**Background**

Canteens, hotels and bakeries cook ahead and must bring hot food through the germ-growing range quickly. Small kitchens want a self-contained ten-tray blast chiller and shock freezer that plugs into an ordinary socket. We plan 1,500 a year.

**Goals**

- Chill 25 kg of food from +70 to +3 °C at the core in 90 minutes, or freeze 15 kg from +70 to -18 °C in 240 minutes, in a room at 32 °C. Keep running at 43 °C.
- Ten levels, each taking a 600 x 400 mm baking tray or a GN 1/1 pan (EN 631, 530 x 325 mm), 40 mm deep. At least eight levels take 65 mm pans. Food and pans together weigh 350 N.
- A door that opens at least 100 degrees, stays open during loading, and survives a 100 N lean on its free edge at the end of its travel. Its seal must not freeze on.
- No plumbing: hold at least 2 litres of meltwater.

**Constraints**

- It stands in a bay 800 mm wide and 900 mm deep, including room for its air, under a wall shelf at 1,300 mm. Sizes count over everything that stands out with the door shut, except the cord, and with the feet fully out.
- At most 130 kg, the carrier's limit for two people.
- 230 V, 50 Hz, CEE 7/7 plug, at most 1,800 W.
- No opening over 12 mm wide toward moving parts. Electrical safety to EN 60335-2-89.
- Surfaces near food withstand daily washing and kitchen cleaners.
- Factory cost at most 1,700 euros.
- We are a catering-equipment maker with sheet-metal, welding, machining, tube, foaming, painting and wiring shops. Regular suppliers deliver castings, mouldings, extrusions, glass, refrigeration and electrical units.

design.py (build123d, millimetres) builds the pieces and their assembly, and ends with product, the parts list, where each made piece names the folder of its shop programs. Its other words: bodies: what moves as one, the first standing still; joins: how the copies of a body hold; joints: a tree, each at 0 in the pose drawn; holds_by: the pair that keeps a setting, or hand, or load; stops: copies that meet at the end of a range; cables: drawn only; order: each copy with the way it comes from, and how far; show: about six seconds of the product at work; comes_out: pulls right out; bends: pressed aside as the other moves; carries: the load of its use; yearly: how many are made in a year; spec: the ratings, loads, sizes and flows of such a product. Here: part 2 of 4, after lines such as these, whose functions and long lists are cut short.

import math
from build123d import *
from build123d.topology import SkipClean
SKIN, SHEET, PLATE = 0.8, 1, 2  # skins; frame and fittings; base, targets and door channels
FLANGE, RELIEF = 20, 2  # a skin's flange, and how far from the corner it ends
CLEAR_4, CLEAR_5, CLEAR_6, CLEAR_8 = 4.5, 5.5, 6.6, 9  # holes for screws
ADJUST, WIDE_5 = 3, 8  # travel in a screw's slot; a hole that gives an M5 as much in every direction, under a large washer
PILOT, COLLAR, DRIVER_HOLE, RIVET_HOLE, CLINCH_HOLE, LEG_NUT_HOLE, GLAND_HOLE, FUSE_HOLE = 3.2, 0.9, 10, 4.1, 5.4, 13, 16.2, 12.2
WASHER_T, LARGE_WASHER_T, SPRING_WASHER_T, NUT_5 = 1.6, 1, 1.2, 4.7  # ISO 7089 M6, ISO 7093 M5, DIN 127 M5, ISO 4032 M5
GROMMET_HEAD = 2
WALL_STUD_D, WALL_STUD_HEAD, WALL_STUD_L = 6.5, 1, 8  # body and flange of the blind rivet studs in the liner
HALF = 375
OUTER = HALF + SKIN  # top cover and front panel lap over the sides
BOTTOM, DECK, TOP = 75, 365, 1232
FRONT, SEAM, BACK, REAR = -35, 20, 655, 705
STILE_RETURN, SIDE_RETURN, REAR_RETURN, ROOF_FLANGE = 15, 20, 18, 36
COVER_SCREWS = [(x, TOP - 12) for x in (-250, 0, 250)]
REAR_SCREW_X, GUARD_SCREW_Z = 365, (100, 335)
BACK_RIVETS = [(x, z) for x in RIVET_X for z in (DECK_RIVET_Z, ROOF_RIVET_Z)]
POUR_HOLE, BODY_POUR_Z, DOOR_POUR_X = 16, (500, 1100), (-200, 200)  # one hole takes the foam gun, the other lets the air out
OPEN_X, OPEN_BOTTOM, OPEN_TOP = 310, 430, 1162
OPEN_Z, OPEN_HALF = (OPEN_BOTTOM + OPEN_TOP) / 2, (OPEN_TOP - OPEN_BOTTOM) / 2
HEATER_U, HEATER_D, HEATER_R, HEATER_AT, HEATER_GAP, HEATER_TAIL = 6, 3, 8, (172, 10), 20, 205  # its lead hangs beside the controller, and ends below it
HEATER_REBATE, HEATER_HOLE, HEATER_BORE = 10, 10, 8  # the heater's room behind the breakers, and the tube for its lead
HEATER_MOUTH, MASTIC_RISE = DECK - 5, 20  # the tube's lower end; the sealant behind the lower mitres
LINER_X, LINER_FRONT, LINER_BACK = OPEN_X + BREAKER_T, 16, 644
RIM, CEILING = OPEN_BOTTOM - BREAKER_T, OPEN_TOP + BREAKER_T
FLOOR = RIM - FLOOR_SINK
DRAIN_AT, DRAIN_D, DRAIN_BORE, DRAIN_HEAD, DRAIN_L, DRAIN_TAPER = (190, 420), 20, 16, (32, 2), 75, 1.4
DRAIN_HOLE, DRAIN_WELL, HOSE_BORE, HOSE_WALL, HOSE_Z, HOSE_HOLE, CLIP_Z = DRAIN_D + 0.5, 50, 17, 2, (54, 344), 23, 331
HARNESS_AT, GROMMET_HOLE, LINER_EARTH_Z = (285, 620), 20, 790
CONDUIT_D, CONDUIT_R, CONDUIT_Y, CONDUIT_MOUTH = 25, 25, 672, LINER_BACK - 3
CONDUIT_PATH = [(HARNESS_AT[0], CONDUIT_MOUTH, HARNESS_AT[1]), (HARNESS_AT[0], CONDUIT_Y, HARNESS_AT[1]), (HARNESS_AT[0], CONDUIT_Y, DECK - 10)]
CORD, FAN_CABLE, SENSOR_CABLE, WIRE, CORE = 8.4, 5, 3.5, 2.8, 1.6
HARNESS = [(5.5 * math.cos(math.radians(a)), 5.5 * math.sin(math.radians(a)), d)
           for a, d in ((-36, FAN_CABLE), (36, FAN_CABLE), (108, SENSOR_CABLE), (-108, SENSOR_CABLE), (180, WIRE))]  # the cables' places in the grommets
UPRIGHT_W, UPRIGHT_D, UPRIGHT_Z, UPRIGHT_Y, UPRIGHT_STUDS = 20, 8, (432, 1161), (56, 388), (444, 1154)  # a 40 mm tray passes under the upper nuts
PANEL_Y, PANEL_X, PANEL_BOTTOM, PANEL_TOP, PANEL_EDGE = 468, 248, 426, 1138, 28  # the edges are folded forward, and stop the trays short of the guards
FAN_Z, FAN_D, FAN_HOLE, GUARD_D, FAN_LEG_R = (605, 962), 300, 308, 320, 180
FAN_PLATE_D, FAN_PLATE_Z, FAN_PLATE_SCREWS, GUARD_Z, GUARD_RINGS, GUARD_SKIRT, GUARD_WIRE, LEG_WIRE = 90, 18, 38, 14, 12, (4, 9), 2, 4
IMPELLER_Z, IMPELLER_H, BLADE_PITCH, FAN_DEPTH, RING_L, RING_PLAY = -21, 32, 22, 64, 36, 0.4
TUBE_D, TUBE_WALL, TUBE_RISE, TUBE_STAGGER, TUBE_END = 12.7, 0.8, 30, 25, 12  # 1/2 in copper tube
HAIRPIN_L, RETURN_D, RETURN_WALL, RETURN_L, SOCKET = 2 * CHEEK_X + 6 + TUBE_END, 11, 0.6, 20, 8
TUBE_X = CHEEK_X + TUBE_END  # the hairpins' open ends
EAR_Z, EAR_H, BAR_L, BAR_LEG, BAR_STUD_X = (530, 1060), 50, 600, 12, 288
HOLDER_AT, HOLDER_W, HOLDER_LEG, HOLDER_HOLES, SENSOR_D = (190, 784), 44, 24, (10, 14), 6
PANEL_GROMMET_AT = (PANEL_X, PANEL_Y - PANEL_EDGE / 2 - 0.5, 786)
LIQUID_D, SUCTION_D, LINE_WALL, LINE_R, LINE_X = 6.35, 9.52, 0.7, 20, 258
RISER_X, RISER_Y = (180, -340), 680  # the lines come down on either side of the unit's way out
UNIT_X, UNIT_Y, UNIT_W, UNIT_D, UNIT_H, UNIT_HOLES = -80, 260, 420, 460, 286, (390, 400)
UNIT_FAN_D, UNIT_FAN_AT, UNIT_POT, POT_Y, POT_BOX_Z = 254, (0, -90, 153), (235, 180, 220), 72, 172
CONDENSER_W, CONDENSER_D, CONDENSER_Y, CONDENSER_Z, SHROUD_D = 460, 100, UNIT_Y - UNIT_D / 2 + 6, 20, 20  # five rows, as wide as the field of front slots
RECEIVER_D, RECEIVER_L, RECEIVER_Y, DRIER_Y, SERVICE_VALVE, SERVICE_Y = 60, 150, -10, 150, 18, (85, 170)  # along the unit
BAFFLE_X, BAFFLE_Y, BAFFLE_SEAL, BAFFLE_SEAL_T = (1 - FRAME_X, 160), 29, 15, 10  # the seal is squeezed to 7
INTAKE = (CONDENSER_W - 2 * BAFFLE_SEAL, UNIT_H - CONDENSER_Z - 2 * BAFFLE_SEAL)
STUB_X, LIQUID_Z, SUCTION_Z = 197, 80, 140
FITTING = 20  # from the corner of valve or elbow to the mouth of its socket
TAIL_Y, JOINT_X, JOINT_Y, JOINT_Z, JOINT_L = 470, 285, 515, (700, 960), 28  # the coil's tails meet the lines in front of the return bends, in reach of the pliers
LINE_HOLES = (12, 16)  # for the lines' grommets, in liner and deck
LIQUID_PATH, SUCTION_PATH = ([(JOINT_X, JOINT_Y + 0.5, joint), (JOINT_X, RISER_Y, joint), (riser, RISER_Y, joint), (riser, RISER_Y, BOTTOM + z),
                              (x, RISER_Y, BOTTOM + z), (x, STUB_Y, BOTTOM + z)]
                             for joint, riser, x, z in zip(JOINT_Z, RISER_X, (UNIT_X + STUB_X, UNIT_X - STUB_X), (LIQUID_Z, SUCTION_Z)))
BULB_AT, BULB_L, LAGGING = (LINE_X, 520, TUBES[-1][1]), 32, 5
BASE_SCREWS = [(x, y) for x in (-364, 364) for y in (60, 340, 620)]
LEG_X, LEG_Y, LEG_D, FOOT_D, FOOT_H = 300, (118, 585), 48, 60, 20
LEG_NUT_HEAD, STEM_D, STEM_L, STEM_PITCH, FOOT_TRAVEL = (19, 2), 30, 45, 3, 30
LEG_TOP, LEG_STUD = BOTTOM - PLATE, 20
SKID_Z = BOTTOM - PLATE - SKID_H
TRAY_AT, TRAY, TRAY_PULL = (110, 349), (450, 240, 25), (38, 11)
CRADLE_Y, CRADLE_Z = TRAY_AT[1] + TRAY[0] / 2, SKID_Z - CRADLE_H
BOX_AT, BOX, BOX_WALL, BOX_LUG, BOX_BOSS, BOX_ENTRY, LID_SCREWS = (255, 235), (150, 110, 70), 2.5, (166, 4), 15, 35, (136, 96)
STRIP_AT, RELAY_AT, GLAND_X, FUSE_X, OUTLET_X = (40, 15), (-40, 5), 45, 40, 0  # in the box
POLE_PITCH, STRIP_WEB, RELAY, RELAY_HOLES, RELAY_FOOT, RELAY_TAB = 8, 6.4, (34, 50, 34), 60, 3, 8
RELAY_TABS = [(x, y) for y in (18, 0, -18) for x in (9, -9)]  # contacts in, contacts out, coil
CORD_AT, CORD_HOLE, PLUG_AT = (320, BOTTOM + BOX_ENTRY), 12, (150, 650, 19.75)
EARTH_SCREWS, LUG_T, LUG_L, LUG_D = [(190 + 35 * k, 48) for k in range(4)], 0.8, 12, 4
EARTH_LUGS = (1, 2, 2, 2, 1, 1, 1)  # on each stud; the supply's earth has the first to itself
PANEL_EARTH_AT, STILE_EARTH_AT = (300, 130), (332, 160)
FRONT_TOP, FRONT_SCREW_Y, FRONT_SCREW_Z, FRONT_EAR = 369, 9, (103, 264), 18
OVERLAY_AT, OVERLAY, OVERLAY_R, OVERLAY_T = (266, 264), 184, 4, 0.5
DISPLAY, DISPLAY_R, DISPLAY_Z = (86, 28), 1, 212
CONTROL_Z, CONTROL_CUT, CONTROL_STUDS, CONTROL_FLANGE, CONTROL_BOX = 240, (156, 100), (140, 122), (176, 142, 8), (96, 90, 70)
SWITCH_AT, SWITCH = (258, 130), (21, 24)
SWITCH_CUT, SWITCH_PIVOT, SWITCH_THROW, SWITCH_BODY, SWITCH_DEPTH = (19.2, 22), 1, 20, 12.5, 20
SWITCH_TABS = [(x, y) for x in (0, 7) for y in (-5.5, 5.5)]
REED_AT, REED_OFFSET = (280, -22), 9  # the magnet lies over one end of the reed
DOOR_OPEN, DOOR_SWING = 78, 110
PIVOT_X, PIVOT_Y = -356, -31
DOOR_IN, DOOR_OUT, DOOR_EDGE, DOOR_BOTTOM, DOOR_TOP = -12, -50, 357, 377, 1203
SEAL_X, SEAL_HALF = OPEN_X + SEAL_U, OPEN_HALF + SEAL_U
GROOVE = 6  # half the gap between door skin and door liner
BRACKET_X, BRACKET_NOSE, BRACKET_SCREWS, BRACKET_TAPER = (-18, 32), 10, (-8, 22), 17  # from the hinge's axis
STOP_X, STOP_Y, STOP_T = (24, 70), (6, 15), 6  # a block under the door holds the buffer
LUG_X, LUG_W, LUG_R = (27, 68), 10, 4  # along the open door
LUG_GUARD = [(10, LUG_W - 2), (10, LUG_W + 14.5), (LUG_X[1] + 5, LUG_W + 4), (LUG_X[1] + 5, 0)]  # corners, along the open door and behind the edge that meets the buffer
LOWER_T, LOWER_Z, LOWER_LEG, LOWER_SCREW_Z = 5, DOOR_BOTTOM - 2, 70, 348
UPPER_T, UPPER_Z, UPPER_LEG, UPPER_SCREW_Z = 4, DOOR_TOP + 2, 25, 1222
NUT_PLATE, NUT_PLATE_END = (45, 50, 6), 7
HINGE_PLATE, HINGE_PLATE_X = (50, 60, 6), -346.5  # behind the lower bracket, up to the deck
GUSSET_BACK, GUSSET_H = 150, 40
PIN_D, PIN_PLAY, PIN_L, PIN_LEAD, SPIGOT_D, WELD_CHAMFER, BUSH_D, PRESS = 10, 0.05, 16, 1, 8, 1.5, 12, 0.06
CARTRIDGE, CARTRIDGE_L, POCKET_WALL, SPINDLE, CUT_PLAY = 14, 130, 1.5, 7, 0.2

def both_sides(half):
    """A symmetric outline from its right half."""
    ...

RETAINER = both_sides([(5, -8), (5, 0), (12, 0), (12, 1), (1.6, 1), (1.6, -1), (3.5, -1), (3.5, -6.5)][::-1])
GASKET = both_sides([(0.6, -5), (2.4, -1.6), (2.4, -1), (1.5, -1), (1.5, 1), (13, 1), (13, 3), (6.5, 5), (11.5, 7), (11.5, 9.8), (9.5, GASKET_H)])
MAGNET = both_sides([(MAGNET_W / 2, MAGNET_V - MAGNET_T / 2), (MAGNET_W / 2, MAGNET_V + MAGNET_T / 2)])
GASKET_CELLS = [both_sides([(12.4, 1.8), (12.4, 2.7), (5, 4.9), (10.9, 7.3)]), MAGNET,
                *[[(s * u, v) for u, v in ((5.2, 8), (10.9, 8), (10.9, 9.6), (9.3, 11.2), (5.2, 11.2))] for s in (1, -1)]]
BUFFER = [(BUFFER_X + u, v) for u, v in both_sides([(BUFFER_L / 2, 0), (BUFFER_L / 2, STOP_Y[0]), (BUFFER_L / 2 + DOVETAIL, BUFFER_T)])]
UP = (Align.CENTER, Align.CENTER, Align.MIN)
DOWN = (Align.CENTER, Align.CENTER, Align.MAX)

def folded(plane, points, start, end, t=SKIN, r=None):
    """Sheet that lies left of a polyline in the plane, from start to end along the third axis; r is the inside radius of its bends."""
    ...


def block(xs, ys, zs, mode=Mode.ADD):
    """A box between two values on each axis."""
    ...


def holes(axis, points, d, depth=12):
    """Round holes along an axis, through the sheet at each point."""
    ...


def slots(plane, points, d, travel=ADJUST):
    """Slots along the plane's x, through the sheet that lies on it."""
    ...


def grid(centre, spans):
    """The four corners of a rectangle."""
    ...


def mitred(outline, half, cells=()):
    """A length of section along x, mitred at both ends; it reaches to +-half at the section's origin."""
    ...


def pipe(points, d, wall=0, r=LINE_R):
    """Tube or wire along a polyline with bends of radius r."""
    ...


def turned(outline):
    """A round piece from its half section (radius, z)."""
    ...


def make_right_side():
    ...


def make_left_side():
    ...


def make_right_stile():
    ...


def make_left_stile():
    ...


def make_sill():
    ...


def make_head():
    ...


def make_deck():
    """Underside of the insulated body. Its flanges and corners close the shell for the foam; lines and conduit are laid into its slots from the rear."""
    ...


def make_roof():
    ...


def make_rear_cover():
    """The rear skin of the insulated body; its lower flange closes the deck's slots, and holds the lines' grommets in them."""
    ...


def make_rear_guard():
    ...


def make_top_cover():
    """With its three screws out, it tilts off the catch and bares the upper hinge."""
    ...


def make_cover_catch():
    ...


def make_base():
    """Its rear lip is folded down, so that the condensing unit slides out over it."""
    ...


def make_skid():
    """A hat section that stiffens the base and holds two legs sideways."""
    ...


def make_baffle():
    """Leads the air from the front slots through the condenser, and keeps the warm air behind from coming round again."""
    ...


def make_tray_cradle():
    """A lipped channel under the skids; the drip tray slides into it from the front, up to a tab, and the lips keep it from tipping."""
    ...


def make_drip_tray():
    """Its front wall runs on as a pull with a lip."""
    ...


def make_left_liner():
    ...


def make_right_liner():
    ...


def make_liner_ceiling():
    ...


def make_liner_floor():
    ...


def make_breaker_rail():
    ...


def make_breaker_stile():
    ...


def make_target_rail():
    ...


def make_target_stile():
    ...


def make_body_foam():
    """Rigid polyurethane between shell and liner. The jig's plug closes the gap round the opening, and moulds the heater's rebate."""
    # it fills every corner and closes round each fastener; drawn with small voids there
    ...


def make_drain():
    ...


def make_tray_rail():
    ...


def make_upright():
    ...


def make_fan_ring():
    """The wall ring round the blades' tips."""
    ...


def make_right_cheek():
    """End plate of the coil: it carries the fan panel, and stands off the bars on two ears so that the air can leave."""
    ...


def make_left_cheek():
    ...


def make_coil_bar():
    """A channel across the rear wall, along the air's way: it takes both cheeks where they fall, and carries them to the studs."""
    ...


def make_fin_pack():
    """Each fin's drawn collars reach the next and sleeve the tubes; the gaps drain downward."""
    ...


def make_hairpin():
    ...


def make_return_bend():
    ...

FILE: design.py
def make_door_foam():
    with BuildPart() as foam:
        block((RELIEF - HALF, DOOR_EDGE - RELIEF), (DOOR_OUT + SKIN, DOOR_IN - SKIN), (DOOR_BOTTOM + PLATE, DOOR_TOP - PLATE))
        chamfer(foam.edges().filter_by(Axis.X), 2 * PLATE)
        for zs in ((DOOR_BOTTOM, DOOR_BOTTOM + FLANGE), (DOOR_TOP - FLANGE, DOOR_TOP)):  # round the channels' legs
            block((-HALF, HALF), (DOOR_OUT, DOOR_OUT + SKIN + PLATE), zs, Mode.SUBTRACT)
        for zs in ((DOOR_BOTTOM, OPEN_Z - SEAL_HALF), (OPEN_Z + SEAL_HALF, DOOR_TOP)):
            block((-SEAL_X - GROOVE, SEAL_X + GROOVE), (DOOR_IN - PLATE, DOOR_IN), zs, Mode.SUBTRACT)
        with BuildSketch(Plane.XZ.offset(-DOOR_IN)):  # round the retainers
            with Locations((0, OPEN_Z)):
                Rectangle(2 * SEAL_X + 10, 2 * SEAL_HALF + 10)
                Rectangle(2 * SEAL_X - 10, 2 * SEAL_HALF - 10, mode=Mode.SUBTRACT)
        extrude(amount=8, mode=Mode.SUBTRACT)
        with Locations((PIVOT_X, PIVOT_Y, DOOR_BOTTOM)):
            Box(CARTRIDGE + 2 * POCKET_WALL, CARTRIDGE + 2 * POCKET_WALL, CARTRIDGE_L + 2 * PLATE, align=UP, mode=Mode.SUBTRACT)
        holes("Z", [(PIVOT_X, PIVOT_Y, DOOR_TOP)], BUSH_D + PRESS, 2 * (PIN_L + 1))
        holes("Z", [(x, PIVOT_Y, DOOR_BOTTOM + PLATE) for x in DOOR_POUR_X], POUR_HOLE + 3, 5)
        holes("Z", [DOOR_MAGNET], 10, 6)
    return foam.part


def make_retainer_rail():
    return mitred(RETAINER, SEAL_X)


def make_retainer_stile():
    return mitred(RETAINER, SEAL_HALF)


def make_gasket_rail():
    return mitred(GASKET, SEAL_X, GASKET_CELLS)


def make_gasket_stile():
    return mitred(GASKET, SEAL_HALF, GASKET_CELLS)


def bracket(t, leg):
    """An angle with a round nose about the hinge axis; its door side lies on z = 0, its leg rises along the frame."""
    with BuildPart() as angle:
        add(folded(Plane.YZ, [(BRACKET_TAPER, 0), (-PIVOT_Y, 0), (-PIVOT_Y, leg)], *BRACKET_X, t, math.ceil(1.25 * t)))
        with BuildSketch():
            Circle(BRACKET_NOSE)
            Polygon(*both_sides([(BRACKET_NOSE, 0), (-BRACKET_X[0], BRACKET_TAPER)]), align=None)
        extrude(amount=t)
    return angle.part


def make_upper_bracket():
    """Its wide holes let the door be set square."""
    with BuildPart() as upper:
        add(bracket(UPPER_T, UPPER_LEG))
        holes("Y", [(x, -PIVOT_Y, UPPER_SCREW_Z - UPPER_Z) for x in BRACKET_SCREWS], WIDE_5)
        holes("Z", [(0, 0, 0)], SPIGOT_D + CUT_PLAY)
    return upper.part


def make_lower_bracket():
    """The door's weight rests on the screws, in slots for setting it sideways; the lug's edge lies where the door's buffer arrives."""
    root, tip, heel = (Vector(r, -w).rotate(Axis.Z, -DOOR_SWING) for r, w in ((LUG_X[0], 0), (LUG_X[1], 0), (LUG_X[1], LUG_W)))
    nose = (BRACKET_NOSE, -BRACKET_NOSE / 2)
    with BuildPart() as lower:
        add(mirror(bracket(LOWER_T, LOWER_LEG), Plane.XY, mode=Mode.PRIVATE))
        with BuildSketch() as lug:
            Polygon(root, nose, (BRACKET_NOSE, BRACKET_TAPER), (BRACKET_X[0], BRACKET_TAPER), heel, tip, align=None)
            fillet([lug.vertices().sort_by_distance(corner)[0] for corner in (nose, root, tip, heel)], LUG_R)
        extrude(amount=-LOWER_T)
        add(slots(Plane.XZ.offset(PIVOT_Y), [(x, LOWER_SCREW_Z - LOWER_Z) for x in BRACKET_SCREWS], CLEAR_5), mode=Mode.SUBTRACT)
        Box(SPINDLE + CUT_PLAY, SPINDLE + CUT_PLAY, 3 * LOWER_T, mode=Mode.SUBTRACT)
    return lower.part


def make_lug_guard():
    """Polyurethane, 70 Shore A, round the lug's tip and outer edge; the edge that meets the buffer stays bare."""
    with BuildPart() as guard:
        with BuildSketch() as outline:
            Polygon(*[Vector(r, -w).rotate(Axis.Z, -DOOR_SWING) for r, w in LUG_GUARD], align=None)
            fillet(outline.vertices(), LUG_R)
        extrude(amount=-LOWER_T)
        for end in (-1, 0):
            fillet(guard.edges().group_by(Axis.Z)[end], 2)
        add(make_lower_bracket(), mode=Mode.SUBTRACT)
    return guard.part


def make_stop_buffer():
    """Polyurethane, 95 Shore A; its dovetail sits in the door stop."""
    with BuildPart() as buffer:
        with BuildSketch():
            Polygon(*BUFFER, align=None)
        extrude(amount=-STOP_T)
    return buffer.part


def make_door_stop():
    with BuildPart() as stop:
        block(STOP_X, STOP_Y, (-STOP_T, 0))
        add(make_stop_buffer(), mode=Mode.SUBTRACT)
    return stop.part


def make_nut_plate():
    with BuildPart() as plate:
        with Locations((sum(BRACKET_SCREWS) / 2, NUT_PLATE[1] / 2 - NUT_PLATE_END)):
            Box(*NUT_PLATE, align=UP)
        holes("Z", [(x, 0, 0) for x in BRACKET_SCREWS], 5, 20)  # M5
    return plate.part


def make_hinge_plate():
    """It takes the lower bracket's screws, and stands behind the stile with its top edge at the deck."""
    with BuildPart() as plate:
        with Locations((HINGE_PLATE_X - PIVOT_X, HINGE_PLATE[1] / 2 + LOWER_SCREW_Z - DECK)):
            Box(*HINGE_PLATE, align=UP)
        holes("Z", [(x, 0, 0) for x in BRACKET_SCREWS], 5, 20)  # M5
    return plate.part


def make_hinge_gusset():
    """A channel behind the hinge plate; it leads the door stop's moment into deck and side."""
    left, right = (HINGE_PLATE_X + s * HINGE_PLATE[0] / 2 for s in (-1, 1))
    front, low, side, returns = SHEET + HINGE_PLATE[2], DECK - GUSSET_H, SKIN - HALF, STILE_RETURN + 1 - HALF
    with BuildPart() as gusset:
        add(folded(Plane.XZ, [(right, low), (right, DECK), (side, DECK), (side, low)], front, GUSSET_BACK, PLATE))
        block((-HALF, returns), (0, SEAM + 3), (low, DECK), Mode.SUBTRACT)  # round the returns of stile and side
        block((left, returns), (front, SEAM - 3), (DECK - PLATE, DECK))
    return gusset.part

def make_hinge_pin():
    """Its spigot is plug welded into the upper bracket from above."""
    r, spigot = (PIN_D - PIN_PLAY) / 2, SPIGOT_D / 2
    return turned([(0, -PIN_L), (r - PIN_LEAD, -PIN_L), (r, PIN_LEAD - PIN_L), (r, 0), (spigot, 0), (spigot, UPPER_T - WELD_CHAMFER),
                   (spigot - WELD_CHAMFER, UPPER_T), (0, UPPER_T)])

# ---------------------------------------------------------------- bought units

def make_fan_rings():
    """The fan's parts stand on the panel's face, z toward the trays."""
    hub, rim = FAN_PLATE_D / 2, GUARD_D / 2 - LEG_WIRE / 2
    with BuildPart() as rings:
        with BuildSketch(Plane.XZ):
            with Locations(*[(hub + (rim - hub) * k / GUARD_RINGS, GUARD_Z + GUARD_WIRE / 2) for k in range(1, GUARD_RINGS)]):
                Circle(GUARD_WIRE / 2)
            with Locations((rim, GUARD_Z + LEG_WIRE / 2)):
                Circle(LEG_WIRE / 2)
            with Locations(*[(GUARD_D / 2 - GUARD_WIRE / 2, z) for z in GUARD_SKIRT]):  # the skirt leaves gaps of 4 at most
                Circle(GUARD_WIRE / 2)
        revolve(axis=Axis.Z)
    return rings.part


def make_fan_legs():
    hub, rim, high = FAN_PLATE_D / 2, GUARD_D / 2, GUARD_Z - LEG_WIRE / 2
    run = [(hub + 1, high), (rim + 2, high), (rim + 12, LEG_WIRE / 2), (FAN_LEG_R + 5.2, LEG_WIRE / 2)]
    with BuildPart() as legs:
        with Locations((0, 0, high)):
            Cylinder(hub + 3, 6)
            Cylinder(hub, 6, mode=Mode.SUBTRACT)
        with PolarLocations(0, 4, 45):
            add(pipe([(x, 5.2, z) for x, z in run] + [(x, -5.2, z) for x, z in reversed(run)], LEG_WIRE, r=4.8))
        with PolarLocations(0, 4), Locations(Rot(0, 0, 15), Rot(0, 0, -15)):  # ribs, turned down over the skirt
            add(pipe([(hub + 1.5, 0, GUARD_Z - 1.5), (rim + 1.5, 0, GUARD_Z - 1.5), (rim + 1.5, 0, 2)], 3, r=2))
    return legs.part


def make_fan_motor():
    with BuildPart() as motor:
        with Locations((0, 0, FAN_PLATE_Z)):
            Cylinder(FAN_PLATE_D / 2, FAN_PLATE_Z - IMPELLER_Z - IMPELLER_H / 2 - 1, align=DOWN)
            chamfer(motor.edges().sort_by(Axis.Z)[-1], 1)
            Cylinder(6, FAN_DEPTH, align=DOWN)
            Cylinder(5, 1, align=UP)
            Cylinder(2, 4, mode=Mode.SUBTRACT)
    return motor.part


def make_fan_plate_screws():
    with BuildPart() as heads:
        with Locations((0, 0, FAN_PLATE_Z)), GridLocations(FAN_PLATE_SCREWS, FAN_PLATE_SCREWS, 2, 2):
            Cylinder(4.5, 3, align=UP)
        fillet(heads.edges().group_by(Axis.Z)[-1], 1.5)
    return heads.part


def make_fan_impeller():
    with BuildPart() as impeller:
        with BuildSketch(*[Plane(Location((0, 0, IMPELLER_Z), (0, 0, a)) * Rot(BLADE_PITCH, 0, 0)) for a in range(0, 360, 72)]):
            Polygon((35, -22), (FAN_D / 2, -39), (FAN_D / 2, 39), (35, 22), align=None)
        extrude(amount=0.75, both=True)
        with Locations((0, 0, IMPELLER_Z)):
            Cylinder(FAN_D / 2, IMPELLER_H, mode=Mode.INTERSECT)
        add(ring(12.1, (FAN_PLATE_D / 2, FAN_PLATE_Z - FAN_DEPTH), (FAN_PLATE_D / 2, IMPELLER_Z + IMPELLER_H / 2)))  # rotor
    return impeller.part


def make_condenser():
    """Frame, finned condenser, shroud and fan motor of the condensing unit; the air enters at -y."""
    w, half, face, (_, fan_y, mid) = UNIT_W / 2, CONDENSER_W / 2, CONDENSER_Y - UNIT_Y, UNIT_FAN_AT
    with BuildPart() as frame:
        add(folded(Plane.XZ, both_sides([(w, 0), (w - 32, 0), (w - 32, 18)])[::-1], -UNIT_D / 2, UNIT_D / 2, PLATE))
        holes("Z", grid((0, 0), UNIT_HOLES), 8.5)
        block((-half, half), (face, face + CONDENSER_D + SHROUD_D), (CONDENSER_Z, UNIT_H))
        block((2 - half, half - 2), (face + CONDENSER_D, face + CONDENSER_D + SHROUD_D - 2), (CONDENSER_Z + 2, UNIT_H - 2), Mode.SUBTRACT)
        with Locations((0, face + CONDENSER_D / 2, mid)), GridLocations(8, 1, INTAKE[0] // 8, 1):
            Box(6, CONDENSER_D + 2, UNIT_H - 30, mode=Mode.SUBTRACT)
        with Locations(Location((0, fan_y, mid), (90, 0, 0))):
            Cylinder(UNIT_FAN_D / 2 + 5, 28)
            Cylinder(UNIT_FAN_D / 2 + 3, 32, mode=Mode.SUBTRACT)
            Cylinder(3, 30)
            with Locations((0, 0, -15.2)), PolarLocations(0, 2, 45, 180):
                Box(UNIT_FAN_D + 10, 14, 4)
            with Locations((0, 0, -14)):
                Cylinder(38, 45, align=DOWN)
        with BuildSketch(Plane((0, fan_y + 14, mid), z_dir=AFT)):  # guard rings
            for r in range(UNIT_FAN_D // 2 - 3, 40, -9):
                Circle(r)
                Circle(r - 2, mode=Mode.SUBTRACT)
        extrude(amount=2)
    return frame.part


def make_condenser_fan():
    with BuildPart() as fan:
        with PolarLocations(UNIT_FAN_D / 4 + 8, 5):
            Box(UNIT_FAN_D / 2 - 16, UNIT_FAN_D / 5, 1.5, rotation=(28, 0, 0))
        Cylinder(UNIT_FAN_D / 2, 40, mode=Mode.INTERSECT)
        Cylinder(24, 22)
        Cylinder(3.1, 60, mode=Mode.SUBTRACT)
    return fan.part


def make_compressor():
    a, b, h = UNIT_POT
    with BuildPart() as compressor:
        with BuildSketch(Plane((0, POT_Y, 36))):
            Ellipse(a / 2, b / 2)
        extrude(amount=h)
        fillet(compressor.edges().filter_by(GeomType.ELLIPSE), 32)
        with Locations((0, POT_Y, 35)):  # foot plate on four rubber feet
            Box(a - 10, b - 10, 4)
            with GridLocations(a - 32, b - 32, 2, 2):
                Cylinder(10, 15, align=DOWN)
        with Locations((0, POT_Y + b / 2 + 6, POT_BOX_Z)):  # terminal box with start relay and overload protector
            Box(62, 40, 56)
    return compressor.part


def make_unit_pipes():
    coil, back = CONDENSER_Y - UNIT_Y + CONDENSER_D + SHROUD_D, UNIT_D / 2
    with BuildPart() as pipes:
        add(pipe([(UNIT_POT[0] / 2, POT_Y, 130), (STUB_X, POT_Y, 130), (STUB_X, coil, 130)], LIQUID_D, r=12))  # hot gas
        add(pipe([(-UNIT_POT[0] / 2, POT_Y, SUCTION_Z), (-STUB_X, POT_Y, SUCTION_Z), (-STUB_X, back, SUCTION_Z)], SUCTION_D + 2, r=12))
        for y, d, length in (((coil + back) / 2, LIQUID_D + 2, back - coil), (RECEIVER_Y, RECEIVER_D, RECEIVER_L), (DRIER_Y, 20, 90)):  # liquid pipe, receiver, filter drier
            with Locations((STUB_X, y, LIQUID_Z)):
                Cylinder(d / 2, length, rotation=(90, 0, 0))
        with Locations((STUB_X, RECEIVER_Y, PLATE)):  # the receiver's foot
            Box(20, 40, LIQUID_Z - PLATE, align=UP)
        with Locations((STUB_X, SERVICE_Y[0], LIQUID_Z), (-STUB_X, SERVICE_Y[1], SUCTION_Z)):  # service valves with capped ports
            Box(SERVICE_VALVE, SERVICE_VALVE, SERVICE_VALVE)
            Cylinder(SERVICE_VALVE / 3, 30, align=UP)
        holes("Y", [(STUB_X, back, LIQUID_Z)], LIQUID_D + 0.1, 2 * SOCKET)
        holes("Y", [(-STUB_X, back, SUCTION_Z)], SUCTION_D + 0.1, 2 * SOCKET)
    return pipes.part


def angle_fitting(d):
    """A solder elbow with a socket toward -x for the coil's tube and one toward -y for a tail of diameter d."""
    path = [(TUBE_X - LINE_X - SOCKET, 0, 0), (0, 0, 0), (0, -FITTING, 0)]
    with BuildPart() as fitting:
        add(pipe(path, TUBE_D + 2, r=9))
        add(pipe(path, d - 2 * LINE_WALL, r=9), mode=Mode.SUBTRACT)
        holes("X", path[:1], TUBE_D + 0.1, 2 * SOCKET)
        holes("Y", path[-1:], d + 0.1, 2 * SOCKET)
    return fitting.part


def make_elbow():
    return angle_fitting(SUCTION_D)


def make_expansion_valve():
    with BuildPart() as valve:
        with Locations((-1, 0, 0)):
            Box(20, 20, 20)
        add(turned([(0, 8), (7, 8), (7, 16), (18, 18), (18, 23), (4, 27), (0, 27)]), rotation=(0, 90, 0))  # diaphragm head
        with Locations((12, 0)):
            Cylinder(2.5, 14, align=UP)  # equaliser port
        add(pipe([(-SOCKET - 4, 0, 0), (0, 0, 0), (0, -FITTING, 0)], TUBE_D, r=9), mode=Mode.SUBTRACT)
        add(angle_fitting(LIQUID_D))
    return valve.part


def make_connector(d, branch=0):
    """A brass sleeve whose two rings are pressed on with hand pliers, without a flame; a branch takes the valve's equaliser."""
    r, end = d / 2, JOINT_L / 2
    with BuildPart() as connector:
        add(ring(d, (r + 2.5, -end), (r + 2.5, -6), (r + 1.5, -6), (r + 1.5, 6), (r + 2.5, 6), (r + 2.5, end)))
        if branch:
            with Locations(Location((0, r + 0.5, 0), (-90, 0, 0))):
                Cylinder(2.5, branch - r - 0.5, align=UP)
    return connector.part


def bulb_wrap(inside, t, length):
    """A band round the suction tail and the valve's sensing bulb beside it."""
    with BuildPart() as wrap:
        with BuildSketch():
            SlotCenterPoint((SUCTION_D / 2, 0), (SUCTION_D, 0), inside + 2 * t)
            SlotCenterPoint((SUCTION_D / 2, 0), (SUCTION_D, 0), inside, mode=Mode.SUBTRACT)
        extrude(amount=length / 2, both=True)
    return wrap.part


def make_suction_sleeve():
    return pipe([(RISER_X[1], RISER_Y, DECK - SKIN - GROMMET_HEAD), *SUCTION_PATH[-3:-1], by(SUCTION_PATH[-1], y=60)], SUCTION_D + 18, 9)


def make_baffle_seal():
    with BuildPart() as seal:
        with BuildSketch():
            Rectangle(CONDENSER_W, UNIT_H - CONDENSER_Z)
            Rectangle(*INTAKE, mode=Mode.SUBTRACT)
        extrude(amount=BAFFLE_SEAL_T)
    return seal.part


def make_frame_heater(d=HEATER_D):
    """Runs round the opening behind the targets, so that the gasket doesn't freeze on; it comes out with the breakers off, and its cold lead with it."""
    (x, y), side, low, high, front = HEATER_AT, OPEN_X + HEATER_U, OPEN_BOTTOM - HEATER_U, OPEN_TOP + HEATER_U, HEATER_D / 2
    loop = [(x, low), (-side, low), (-side, high), (side, high), (side, low), (x + HEATER_GAP, low)]
    return pipe([*[(u, front, v) for u, v in loop], (x, y, low), (x, y, DECK - HEATER_TAIL)], d, r=HEATER_R)


def make_sill_seal():
    """Mastic that stays soft. It fills the sill's rebate and the lead's tube, beds the sill's breaker and backs its mitres."""
    rebate, floor = OPEN_X + HEATER_REBATE, OPEN_BOTTOM - HEATER_REBATE
    with BuildPart() as seal:
        block((-rebate, rebate), (0, LINER_FRONT), (floor, RIM + MASTIC_RISE))
        block((-LINER_X, LINER_X), (0, LINER_FRONT), (RIM, RIM + MASTIC_RISE), Mode.SUBTRACT)
        with Locations((*HEATER_AT, floor)):
            Cylinder(HEATER_BORE / 2, HEATER_R, align=DOWN)
        add(make_frame_heater(HEATER_D + 0.1), mode=Mode.SUBTRACT)
        with Locations(HEATER_AT):
            add(ring(HEATER_D, (HEATER_BORE / 2, DECK), (HEATER_BORE / 2, floor - HEATER_R)))
    return seal.part


def make_controller():
    """Seated on the back of the front panel at z = 0, keys toward +z."""
    with BuildPart() as controller:
        Box(*CONTROL_FLANGE, align=DOWN)
        Box(*CONTROL_BOX, align=DOWN)
        Box(CONTROL_CUT[0] - 1, CONTROL_CUT[1] - 1, SKIN, align=UP)
        holes("Z", grid((0, 0), CONTROL_STUDS), CLEAR_5, 20)
        holes("Z", grid((0, 0), CONTROL_STUDS), 7, 4)  # room for the studs' welds
        with Locations((0, 0, -CONTROL_BOX[2])), GridLocations(1, 50, 1, 2):  # screw terminals: mains below, sensors above
            Box(80, 12, 10, align=DOWN)
    return controller.part


def make_display():
    with BuildPart() as display:
        with BuildSketch():
            RectangleRounded(DISPLAY[0] - 0.6, DISPLAY[1] - 0.6, DISPLAY_R)
        extrude(amount=OVERLAY_T)
    return display.part


def make_switch():
    with BuildPart() as housing:
        Box(*SWITCH, 2, align=UP)
        chamfer(housing.faces().sort_by(Axis.Z)[-1].edges(), 0.5)
        Box(SWITCH_CUT[0] - 0.3, SWITCH_CUT[1] - 0.3, SWITCH_BODY, align=DOWN)
        with BuildSketch(Plane.XZ):  # snap wedges
            end = SWITCH_CUT[0] / 2
            Polygon(*both_sides([(end - 0.2, -9), (end + 0.6, -3), (end + 0.1, -SKIN)]), align=None)
        extrude(amount=5, both=True)
        with Locations((0, 0, -4.5)):
            Box(SWITCH_CUT[0] - 2.3, SWITCH_CUT[1] - 1.7, 8, align=UP, mode=Mode.SUBTRACT)
        holes("Y", [(0, 0, SWITCH_PIVOT)], 1.3, SWITCH_CUT[1] - 0.8)
        with Locations(*SWITCH_TABS):
            block((-0.4, 0.4), (-2.4, 2.4), (-SWITCH_DEPTH, -SWITCH_BODY))
    return housing.part


def make_rocker():
    """Drawn off."""
    r, tilt = SWITCH_CUT[0] / 2 - 1.3, SWITCH_THROW / 2
    end = 1.3 + r * math.tan(math.radians(tilt))
    with BuildPart() as rocker:
        with BuildSketch(Plane.XZ):
            Circle(r)
            Polygon((0, 1.3), (r, end), (r, -2), (-r, -2), (-r, end), align=None, mode=Mode.INTERSECT)
        extrude(amount=SWITCH_CUT[1] / 2 - 1, both=True)
        Cylinder(0.6, SWITCH_CUT[1] - 0.9, rotation=(90, 0, 0))
    with BuildPart() as tilted, Locations(Location((0, 0, SWITCH_PIVOT), (0, -tilt, 0))):
        add(rocker.part)
    return tilted.part


def make_terminal_box():
    """The entries are drilled to suit; strip and relay stand on bosses, clear of the floor."""
    (w, d, h), (lugs, lug_t) = BOX, BOX_LUG
    strip, relay = [by(STRIP, x=s * POLE_PITCH / 2) for s in (-1, 1)], [by(POWER_RELAY, y=s * RELAY_HOLES / 2) for s in (-1, 1)]
    lid = [(x, y, BOTTOM + h) for x, y in grid(BOX_AT, LID_SCREWS)]
    with BuildPart() as box:
        with BuildSketch(Plane((*BOX_AT, BOTTOM))):
            SlotCenterToCenter(lugs, 16)
        extrude(amount=lug_t)
        with BuildSketch(Plane((*BOX_AT, BOTTOM))):
            RectangleRounded(w, d, 7)
        extrude(amount=h)
        with BuildSketch(Plane((*BOX_AT, BOTTOM + BOX_WALL))):
            RectangleRounded(w - 2 * BOX_WALL, d - 2 * BOX_WALL, 7 - BOX_WALL)
        extrude(amount=h, mode=Mode.SUBTRACT)
        for places, boss, high, pilot in ((strip, 3.5, BOX_BOSS, 1.7), (relay, 5, BOX_BOSS, PILOT), (lid, 6, h, PILOT)):
            with Locations(*places):
                Cylinder(boss, high, align=DOWN)
            holes("Z", places, pilot, 24)
        holes("Z", [(x, y, BOTTOM) for x, y in BOX_SCREWS], CLEAR_5)
        for place, hole in ((GLAND, GLAND_HOLE), (FUSE, FUSE_HOLE), (BOX_OUTLET, GROMMET_HOLE)):
            holes("Y", [place.position], hole)
    return box.part


def make_box_lid():
    with BuildPart() as lid:
        with BuildSketch():
            RectangleRounded(*BOX[:2], 7)
        extrude(amount=BOX_WALL)
        holes("Z", grid((0, 0), LID_SCREWS), CLEAR_4)
    return lid.part


def make_power_relay():
    with BuildPart() as relay:
        Box(*RELAY, align=UP)
        with BuildSketch():
            SlotCenterToCenter(RELAY_HOLES, 10, rotation=90)
        extrude(amount=RELAY_FOOT)
        holes("Z", [(0, s * RELAY_HOLES / 2) for s in (-1, 1)], CLEAR_4)
        with Locations(*[(x, y, RELAY[2]) for x, y in RELAY_TABS]):
            Box(6.3, 0.8, RELAY_TAB, align=UP)
    return relay.part


def make_earth_lug():
    with BuildPart() as lug:
        with BuildSketch():
            Circle(4.75)
            Rectangle(7, 3.4, align=(Align.MIN, Align.CENTER))
            Circle(2.65, mode=Mode.SUBTRACT)
        extrude(amount=LUG_T)
        with BuildSketch(Plane.YZ.offset(LUG_L)), Locations((0, LUG_D / 2)):
            Circle(LUG_D / 2)
            Circle(LUG_D / 2 - LUG_T, mode=Mode.SUBTRACT)
        extrude(amount=6.5 - LUG_L)
    return lug.part


def make_terminal_strip():
    with BuildPart() as strip:
        Box(21, 5, 2.5, align=UP)
        with GridLocations(POLE_PITCH, 1, 3, 1):
            Box(7, 16.5, STRIP_WEB, align=UP)
            with GridLocations(1, 8.4, 1, 2):
                Cylinder(3, 13, align=UP)
        holes("Z", [(s * POLE_PITCH / 2, 0) for s in (-1, 1)], 2.7, 30)
    return strip.part


def make_cartridge():
    with BuildPart() as cartridge:
        Box(CARTRIDGE, CARTRIDGE, CARTRIDGE_L, align=UP)
        Cylinder(BRACKET_NOSE, 1, align=DOWN)
        holes("Z", [(0, 0, 0)], PIN_D + 0.1, 80)
    return cartridge.part


def make_hinge_pocket():
    """It is foamed into the door and keeps the resin off the cartridge, which pulls out downward."""
    with BuildPart() as pocket:
        Box(CARTRIDGE + 2 * POCKET_WALL, CARTRIDGE + 2 * POCKET_WALL, CARTRIDGE_L + PLATE, align=UP)
        Box(CARTRIDGE - PRESS, CARTRIDGE - PRESS, CARTRIDGE_L, align=UP, mode=Mode.SUBTRACT)
    return pocket.part


def make_spindle():
    with BuildPart() as spindle:
        add(turned([(0, -2), (8, -2), (8, -1), (PIN_D / 2, -1), (PIN_D / 2, 39), (0, 39)]))
        Box(SPINDLE, SPINDLE, 2 + LOWER_T, align=DOWN)
    return spindle.part


def make_leg():
    """Its rim bears on the base, round the head of the nut."""
    bore, deep, recess, seat = STEM_D / 2, FOOT_H + STEM_L + 1, LEG_NUT_HEAD[0] / 2 + 0.5, LEG_TOP - LEG_NUT_HEAD[1]
    return turned([(bore, FOOT_H), (LEG_D / 2, FOOT_H), (LEG_D / 2, LEG_TOP), (recess, LEG_TOP), (recess, seat), (5, seat), (5, LEG_TOP + LEG_STUD),
                   (0, LEG_TOP + LEG_STUD), (0, deep), (bore, deep)])


def make_foot():
    with BuildPart() as foot:
        Cylinder(FOOT_D / 2, FOOT_H, align=UP)
        fillet(foot.edges().filter_by(GeomType.CIRCLE), 3)
        Cylinder(STEM_D / 2, FOOT_H + STEM_L, align=UP)
    return foot.part


def make_plug():
    """Its face is that of CEE 7/7."""
    with BuildPart() as plug:
        add(turned([(0, 0), (18.4, 0), (18.4, 17.5), (19.75, 17.5), (19.75, 21.5), (9, 38), (6, 62), (0, 62)]))
        with BuildSketch():  # ways for the socket's guide ribs, earth clips and earth pin
            with GridLocations(36.8, 1, 2, 1):
                Rectangle(5, 5.4)
            with GridLocations(1, 38.4, 1, 2):
                Rectangle(9, 6.4)
            with Locations((0, 10)):
                Circle(2.6)
        extrude(amount=17.5, mode=Mode.SUBTRACT)
        with GridLocations(19, 1, 2, 1):
            Cylinder(2.4, 19, align=DOWN)
    return plug.part


def make_fuse_holder():
    """Its cap unscrews outside the terminal box."""
    with BuildPart() as holder:
        add(turned([(0, -38), (5.5, -38), (5.5, -12), (6, -12), (6, 0), (8, 0), (8, 3), (6.5, 3), (6.5, 12), (0, 12)]))
        block((-0.4, 0.4), (-2.4, 2.4), (-46, -38))
        block((4.7, 5.5), (-2.4, 2.4), (-44, -30))
    return holder.part


def make_hose_clip():
    r = HOSE_BORE / 2 + HOSE_WALL
    with BuildPart() as clip:
        Cylinder(r + 0.6, 9)
        with Locations((r + 4, 0)):
            Cylinder(4, 20, rotation=(90, 0, 0))  # worm
        Cylinder(r, 9, mode=Mode.SUBTRACT)
    return clip.part


def make_grommet(hole, cables=(), t=SKIN):
    """A push-in grommet for a wall of thickness t, with a tight bore for each cable."""
    with BuildPart() as grommet:
        r = hole / 2
        add(turned([(0, -2 - t), (r, -2 - t), (r + 1, -t), (r, -t), (r, 0), (r + 2.5, 0), (r + 2.5, GROMMET_HEAD), (0, GROMMET_HEAD)]))
        for x, y, d in cables:
            holes("Z", [(x, y, 0)], d)
    return grommet.part


def make_reed_switch():
    with BuildPart() as reed:
        Box(32, 14, 7, align=DOWN)
    return reed.part

# ---------------------------------------------------------------- standard parts

def make_round_head_screw(d, length, head, high, pointed=False):
    tip = (0.4, 0.8 * d) if pointed else (0.38 * d, 0.6)
    with BuildPart() as screw:
        add(turned([(0, -length), (tip[0], -length), (d / 2, tip[1] - length), (d / 2, 0), (head / 2, 0), (head / 2, high), (0, high)]))
        fillet(screw.edges().group_by(Axis.Z)[-1], high / 2)
        with BuildSketch(Plane.XY.offset(high)):
            if pointed:
                Rectangle(d, d / 5)
                Rectangle(d / 5, d)
            else:
                RegularPolygon(0.36 * d, 6)
        extrude(amount=-high / 2, mode=Mode.SUBTRACT)
    return screw.part

def make_cap_screw(length):
    with BuildPart() as screw:
        Cylinder(2.5, length, align=DOWN)
        Cylinder(4.25, 5, align=UP)
        with BuildSketch(Plane.XY.offset(5)):
            RegularPolygon(2, 6, major_radius=False)
        extrude(amount=-2.75, mode=Mode.SUBTRACT)
    return screw.part


def make_nut(d, flats, high):
    with BuildPart() as nut:
        with BuildSketch():
            RegularPolygon(flats / 2, 6, major_radius=False)
            Circle(d / 2, mode=Mode.SUBTRACT)
        extrude(amount=high)
    return nut.part


def make_lock_nut(d, flats, high, over):
    with BuildPart() as nut:
        add(make_nut(d, flats, high))
        add(ring(d, (0.47 * flats, high), (0.4 * flats, over)))
    return nut.part


def make_bolt(d, length, flats, high):
    with BuildPart() as bolt:
        with BuildSketch():
            RegularPolygon(flats / 2, 6, major_radius=False)
        extrude(amount=high)
        Cylinder(d / 2, length, align=DOWN)
    return bolt.part


def make_dome_nut():
    with BuildPart() as nut:
        add(make_nut(5, 8, 4))
        Cylinder(3.8, 10, align=UP)
        fillet(nut.edges().group_by(Axis.Z)[-1], 3.6)
        holes("Z", [(0, 0, 0)], 5, 15)
    return nut.part


def make_weld_stud():
    return turned([(0, 0), (3.25, 0), (3.25, 1), (2.2, 1), (2.5, 2), (2.5, 16), (0, 16)])


def make_rivet_stud(length):
    """As set: its body has bulged behind the sheet."""
    r, head, tip = WALL_STUD_D / 2, WALL_STUD_HEAD, WALL_STUD_HEAD + length
    return turned([(0, -WALL_STUD_L), (r, -WALL_STUD_L), (r, -3), (r + 1, -2), (r + 1, -SKIN), (r, -SKIN), (r, 0), (5, 0), (5, head), (2.5, head), (2.5, tip), (0, tip)])


def ring(bore, *steps):
    """A sleeve from (radius, z) points of its outside."""
    return turned([(bore / 2, steps[0][1]), *steps, (bore / 2, steps[-1][1])])


# ---------------------------------------------------------------- places

def facing(x, y, z, way):
    """A place whose z axis points along way."""
    return Plane((x, y, z), x_dir=(0, 1, 0) if way[0] else (1, 0, 0), z_dir=way).location


def by(point, x=0, y=0, z=0):
    return point[0] + x, point[1] + y, point[2] + z


def frame_places(y, half, turn):
    """Two opposite sides of a mitred frame round the opening."""
    return [facing(0, y, OPEN_Z, AFT) * Rot(0, 0, a) * Pos(0, half) for a in (turn, turn + 180)]


RIGHT, LEFT, AFT, FORE, ABOVE, BELOW = (1, 0, 0), (-1, 0, 0), (0, 1, 0), (0, -1, 0), (0, 0, 1), (0, 0, -1)
DOOR = Pos(PIVOT_X, PIVOT_Y) * Rot(0, 0, -DOOR_OPEN) * Pos(-PIVOT_X, -PIVOT_Y)
UNIT = Pos(UNIT_X, UNIT_Y, BOTTOM)
FANS = [facing(0, PANEL_Y, z, FORE) for z in FAN_Z]
FAN_SCREWS = [p for z in FAN_Z for p in grid((0, z), [FAN_LEG_R * math.sqrt(2)] * 2)]
LEGS = [Pos(s * LEG_X, y) for y in LEG_Y for s in (-1, 1)]
CONTROL = facing(OVERLAY_AT[0], FRONT + SKIN, CONTROL_Z, FORE)
ROCKER = facing(SWITCH_AT[0], FRONT, SWITCH_AT[1], FORE)
HOLDER = Pos(HOLDER_AT[0], PANEL_Y, HOLDER_AT[1])
PANEL_GROMMET, CONDUIT_GROMMET = facing(*PANEL_GROMMET_AT, RIGHT), facing(*CONDUIT_PATH[0], FORE)
BOX_SCREWS = [(BOX_AT[0] + s * BOX_LUG[0] / 2, BOX_AT[1]) for s in (-1, 1)]
STRIP, POWER_RELAY = (by((*BOX_AT, BOTTOM + BOX_BOSS), *at) for at in (STRIP_AT, RELAY_AT))
GLAND, FUSE, BOX_OUTLET = (facing(BOX_AT[0] + x, BOX_AT[1] + way[1] * BOX[1] / 2, BOTTOM + BOX_ENTRY, way) for x, way in ((GLAND_X, AFT), (FUSE_X, FORE), (OUTLET_X, FORE)))
RACK_STUDS = [facing(s * LINER_X, y, z, (-s, 0, 0)) for s in (-1, 1) for y in UPRIGHT_Y for z in UPRIGHT_STUDS]
COIL_STUDS = [facing(s * BAR_STUD_X, LINER_BACK, z, FORE) for s in (-1, 1) for z in EAR_Z]
PANEL_STUDS = [facing(x, FRONT + SKIN, z, AFT) for x, z in grid((OVERLAY_AT[0], CONTROL_Z), CONTROL_STUDS)]
LINER_EARTH = facing(HARNESS_AT[0], LINER_BACK, LINER_EARTH_Z, FORE)
EARTH_STUDS = [facing(PANEL_EARTH_AT[0], FRONT + SKIN, PANEL_EARTH_AT[1], AFT), facing(STILE_EARTH_AT[0], SHEET, STILE_EARTH_AT[1], AFT)]
EARTH_SEATS = [*[Pos(*at, BOTTOM + NUT_5) for at in EARTH_SCREWS], *[place * Pos(0, 0, WALL_STUD_HEAD) for place in (*EARTH_STUDS, LINER_EARTH)]]  # base, front panel, frame, liner
LUGS = [seat * Location((0, 0, k * LUG_T), (0, 0, 90 + 180 * k)) for seat, count in zip(EARTH_SEATS, EARTH_LUGS) for k in range(count)]
LUG_TOPS = [seat * Pos(0, 0, count * LUG_T) for seat, count in zip(EARTH_SEATS, EARTH_LUGS)]
INTAKE_AT = facing(UNIT_X, BAFFLE_Y, BOTTOM + (CONDENSER_Z + UNIT_H) / 2, AFT)
DOOR_MAGNET = (REED_AT[0] + REED_OFFSET, REED_AT[1], DOOR_BOTTOM + PLATE)
FRONT_SCREWS = [facing(s * OUTER, FRONT_SCREW_Y, z, (s, 0, 0)) for s in (-1, 1) for z in FRONT_SCREW_Z]
HINGE_SCREWS = [facing(PIVOT_X + x, -t, z, FORE) for t, z in ((LOWER_T, LOWER_SCREW_Z), (UPPER_T, UPPER_SCREW_Z)) for x in BRACKET_SCREWS]

if __name__ == "__main__":
    skid, leg, foot, coil_bar, fan_ring, lug = make_skid(), make_leg(), make_foot(), make_coil_bar(), make_fan_ring(), make_earth_lug()
    breaker_rail, breaker_stile, rail, upright = make_breaker_rail(), make_breaker_stile(), make_tray_rail(), make_upright()
    retainer_rail, retainer_stile, gasket_rail, gasket_stile = make_retainer_rail(), make_retainer_stile(), make_gasket_rail(), make_gasket_stile()
    target_rail, target_stile, magnet_rail, magnet_stile = make_target_rail(), make_target_stile(), mitred(MAGNET, SEAL_X), mitred(MAGNET, SEAL_HALF)
    fin_pack, hairpin, return_bend = make_fin_pack(), make_hairpin(), make_return_bend()
    rings, fan_legs, motor, plate_screws, impeller = make_fan_rings(), make_fan_legs(), make_fan_motor(), make_fan_plate_screws(), make_fan_impeller()
    tapping, box_screw, strip_screw = (make_round_head_screw(*sizes, True) for sizes in ((4.2, 9.5, 8, 3.5), (4.2, 13, 8, 3.5), (2.2, 13, 4.2, 1.8)))
    fan_screw, earth_screw = make_round_head_screw(6, 16, 10.5, 3.3), make_cap_screw(20)
    front_screw, cap_screw, bolt, dome_nut = make_round_head_screw(4, 6, 7.6, 2.2), make_cap_screw(16), make_bolt(8, 16, 13, 5.3), make_dome_nut()
    plain_nut, nut_5, nut_6, nut_8 = make_nut(5, 8, NUT_5), make_lock_nut(5, 8, NUT_5, 6.2), make_lock_nut(6, 10, 5.2, 7), make_lock_nut(8, 13, 6.8, 9.2)
    large_washer = ring(5.3, (7.5, 0), (7.5, LARGE_WASHER_T))
    washer, spring_washer = ring(6.4, (6, 0), (6, WASHER_T)), ring(5.1, (4.6, 0), (4.6, SPRING_WASHER_T))  # the spring washer is drawn pressed flat, and without its split
    clinch_nut = ring(4, (CLINCH_HOLE / 2, -0.9), (CLINCH_HOLE / 2, 0), (3.95, 0), (3.95, 2))
    weld_stud, rack_stud, coil_stud = make_weld_stud(), make_rivet_stud(12), make_rivet_stud(10)
    spacer = ring(5.3, (5, WALL_STUD_HEAD), (5, UPRIGHT_D - SHEET))
    rivet = ring(2.4, (2.2, -5.6), (2.9, -3), (2.6, -2 * SKIN), (2, -2 * SKIN), (2, 0), (4.2, 0), (4.2, 0.6), (2.4, 1.6))
    rivet_nut = ring(10, (6.45, -20), (6.45, 0), (LEG_NUT_HEAD[0] / 2, 0), (LEG_NUT_HEAD[0] / 2, LEG_NUT_HEAD[1]))  # its neck folds to a collar above the base; drawn before setting
    body_plug, door_plug = make_grommet(POUR_HOLE), make_grommet(POUR_HOLE, t=PLATE)
    liquid_grommet, suction_grommet = (make_grommet(hole, [(0, 0, d)]) for hole, d in zip(LINE_HOLES, (LIQUID_D, SUCTION_D)))
    liquid_deck_grommet, suction_deck_grommet = (make_grommet(hole, [(0, 0, d)], 2 * SKIN) for hole, d in zip(LINE_HOLES, (LIQUID_D, SUCTION_D)))
    seat = (BUSH_D + PRESS) / 2
    bush = turned([(0, -PIN_L - 1), (seat, -PIN_L - 1), (seat, 0), (9, 0), (9, 1), (PIN_D / 2, 1), (PIN_D / 2, -PIN_L), (0, -PIN_L)])
    heater_conduit = ring(HEATER_BORE, (HEATER_HOLE / 2, HEATER_MOUTH), (HEATER_HOLE / 2, OPEN_BOTTOM - HEATER_REBATE))
    gland = ring(8.6, (8, -8), (8, 0), (10.5, 0), (10.5, 19), (7.6, 25))
    hose = ring(HOSE_BORE, *[(HOSE_BORE / 2 + HOSE_WALL, z) for z in HOSE_Z])
    drain_plug = turned([(0, -10), (7.5, -10), (DRAIN_BORE / 2, 0), (11, 0), (11, 2), (3, 2), (5, 10), (0, 10)])
    core_probe = turned([(0, -90), (2, -82), (2, 0), (7, 0), (7, 60), (4, 80), (0, 80)])
    air_sensor = turned([(0, -25), (SENSOR_D / 2, -25), (SENSOR_D / 2, -4), (3.5, -SHEET), (SENSOR_D / 2, -SHEET), (SENSOR_D / 2, 0), (4.5, 0), (4.5, 12), (0, 12)])
    bulb = turned([(0, -BULB_L / 2), (SUCTION_D / 2, 2 - BULB_L / 2), (SUCTION_D / 2, BULB_L / 2 - 2), (0, BULB_L / 2)])
    disc_magnet = turned([(0, 0), (5, 0), (5, 3), (0, 3)])
    assembly = Compound(children=[
        Pos() * make_left_side(),  # Left side-1
        Pos() * make_right_side(),  # Right side-1
        Pos() * make_left_stile(),  # Left stile-1
        Pos() * make_right_stile(),  # Right stile-1
        Pos() * make_sill(),  # Sill-1
        Pos() * make_head(),  # Head-1
        Pos() * make_cover_catch(),  # Cover catch-1
        Pos() * make_deck(),  # Deck-1
        Pos() * make_roof(),  # Roof-1
        *[facing(x, REAR, z, AFT) * rivet for x, z in BACK_RIVETS],  # Rivet
        Pos() * make_left_liner(),  # Left liner-1
        Pos() * make_right_liner(),  # Right liner-1
        Pos() * make_liner_floor(),  # Liner floor-1
        Pos() * make_liner_ceiling(),  # Liner ceiling-1
        *[place * breaker_rail for place in frame_places(0, OPEN_HALF, 0)],  # Breaker rail
        *[place * breaker_stile for place in frame_places(0, OPEN_X, 90)],  # Breaker stile
        *[place * target_rail for place in frame_places(0, OPEN_HALF, 0)],  # Target rail
        *[place * target_stile for place in frame_places(0, OPEN_X, 90)],  # Target stile
        Pos() * make_frame_heater(),  # Frame heater-1
        Pos(*HEATER_AT) * heater_conduit,  # Heater conduit-1
        facing(*HEATER_AT, HEATER_MOUTH, BELOW) * make_grommet(HEATER_BORE, [(0, 0, HEATER_D)]),  # Heater grommet-1
        Pos() * make_sill_seal(),  # Sill seal-1
        Pos() * make_body_foam(),  # Body foam-1
        *[facing(0, REAR, z, AFT) * body_plug for z in BODY_POUR_Z],  # Body plug
        Pos() * pipe(CONDUIT_PATH, CONDUIT_D, (CONDUIT_D - GROMMET_HOLE) / 2, CONDUIT_R),  # Harness conduit-1
        CONDUIT_GROMMET * make_grommet(GROMMET_HOLE, HARNESS),  # Grommet-1
        Pos(*DRAIN_AT, FLOOR - DRAIN_HEAD[1]) * make_drain(),  # Drain-1
        Pos(*DRAIN_AT, FLOOR) * drain_plug,  # Drain plug-1
        Pos(*DRAIN_AT) * hose,  # Drain hose-1
        Pos(*DRAIN_AT, CLIP_Z) * make_hose_clip(),  # Hose clip-1
        Location((TRAY_AT[0], CRADLE_Y, CRADLE_Z), (0, 0, -90)) * make_tray_cradle(),  # Tray cradle-1
        Location((*TRAY_AT, CRADLE_Z + SKIN), (0, 0, -90)) * make_drip_tray(),  # Drip tray-1
        Pos() * make_top_cover(),  # Top cover-1
        Pos() * make_rear_cover(),  # Rear cover-1
        Pos() * make_rear_guard(),  # Rear guard-1
        *[facing(s * REAR_SCREW_X, BACK + SKIN, z, AFT) * tapping for z in GUARD_SCREW_Z for s in (-1, 1)],  # Rear screw
        facing(CORD_AT[0], REAR, CORD_AT[1], AFT) * make_grommet(CORD_HOLE, [(0, 0, CORD)]),  # Cord grommet-1
        *[facing(x, REAR + SKIN, z, AFT) * tapping for x, z in COVER_SCREWS],  # Cover screw
        Pos() * make_base(),  # Base-1
        *[facing(x, y, BOTTOM - PLATE, BELOW) * tapping for x, y in BASE_SCREWS],  # Base screw
        *[Pos(0, y, SKID_Z) * skid for y in LEG_Y],  # Skid
        *[place * facing(0, 0, BOTTOM - PLATE, BELOW) * rivet_nut for place in LEGS],  # Leg nut
        *[place * leg for place in LEGS],  # Leg
        *[place * foot for place in LEGS],  # Foot
        Pos() * make_baffle(),  # Baffle-1
        INTAKE_AT * make_baffle_seal(),  # Baffle seal-1
        UNIT * make_condenser(),  # Condenser-1
        UNIT * facing(*UNIT_FAN_AT, FORE) * make_condenser_fan(),  # Condenser fan-1
        UNIT * make_compressor(),  # Compressor-1
        UNIT * make_unit_pipes(),  # Unit pipes-1
        *[facing(x, y, BOTTOM - PLATE, BELOW) * bolt for x, y in grid((UNIT_X, UNIT_Y), UNIT_HOLES)],  # Unit bolt
        *[Pos(x, y, BOTTOM + PLATE) * nut_8 for x, y in grid((UNIT_X, UNIT_Y), UNIT_HOLES)],  # Unit nut
        Pos() * make_left_cheek(),  # Left cheek-1
        Pos() * make_right_cheek(),  # Right cheek-1
        *[Pos(0, LINER_BACK - WALL_STUD_HEAD, z) * coil_bar for z in EAR_Z],  # Coil bar
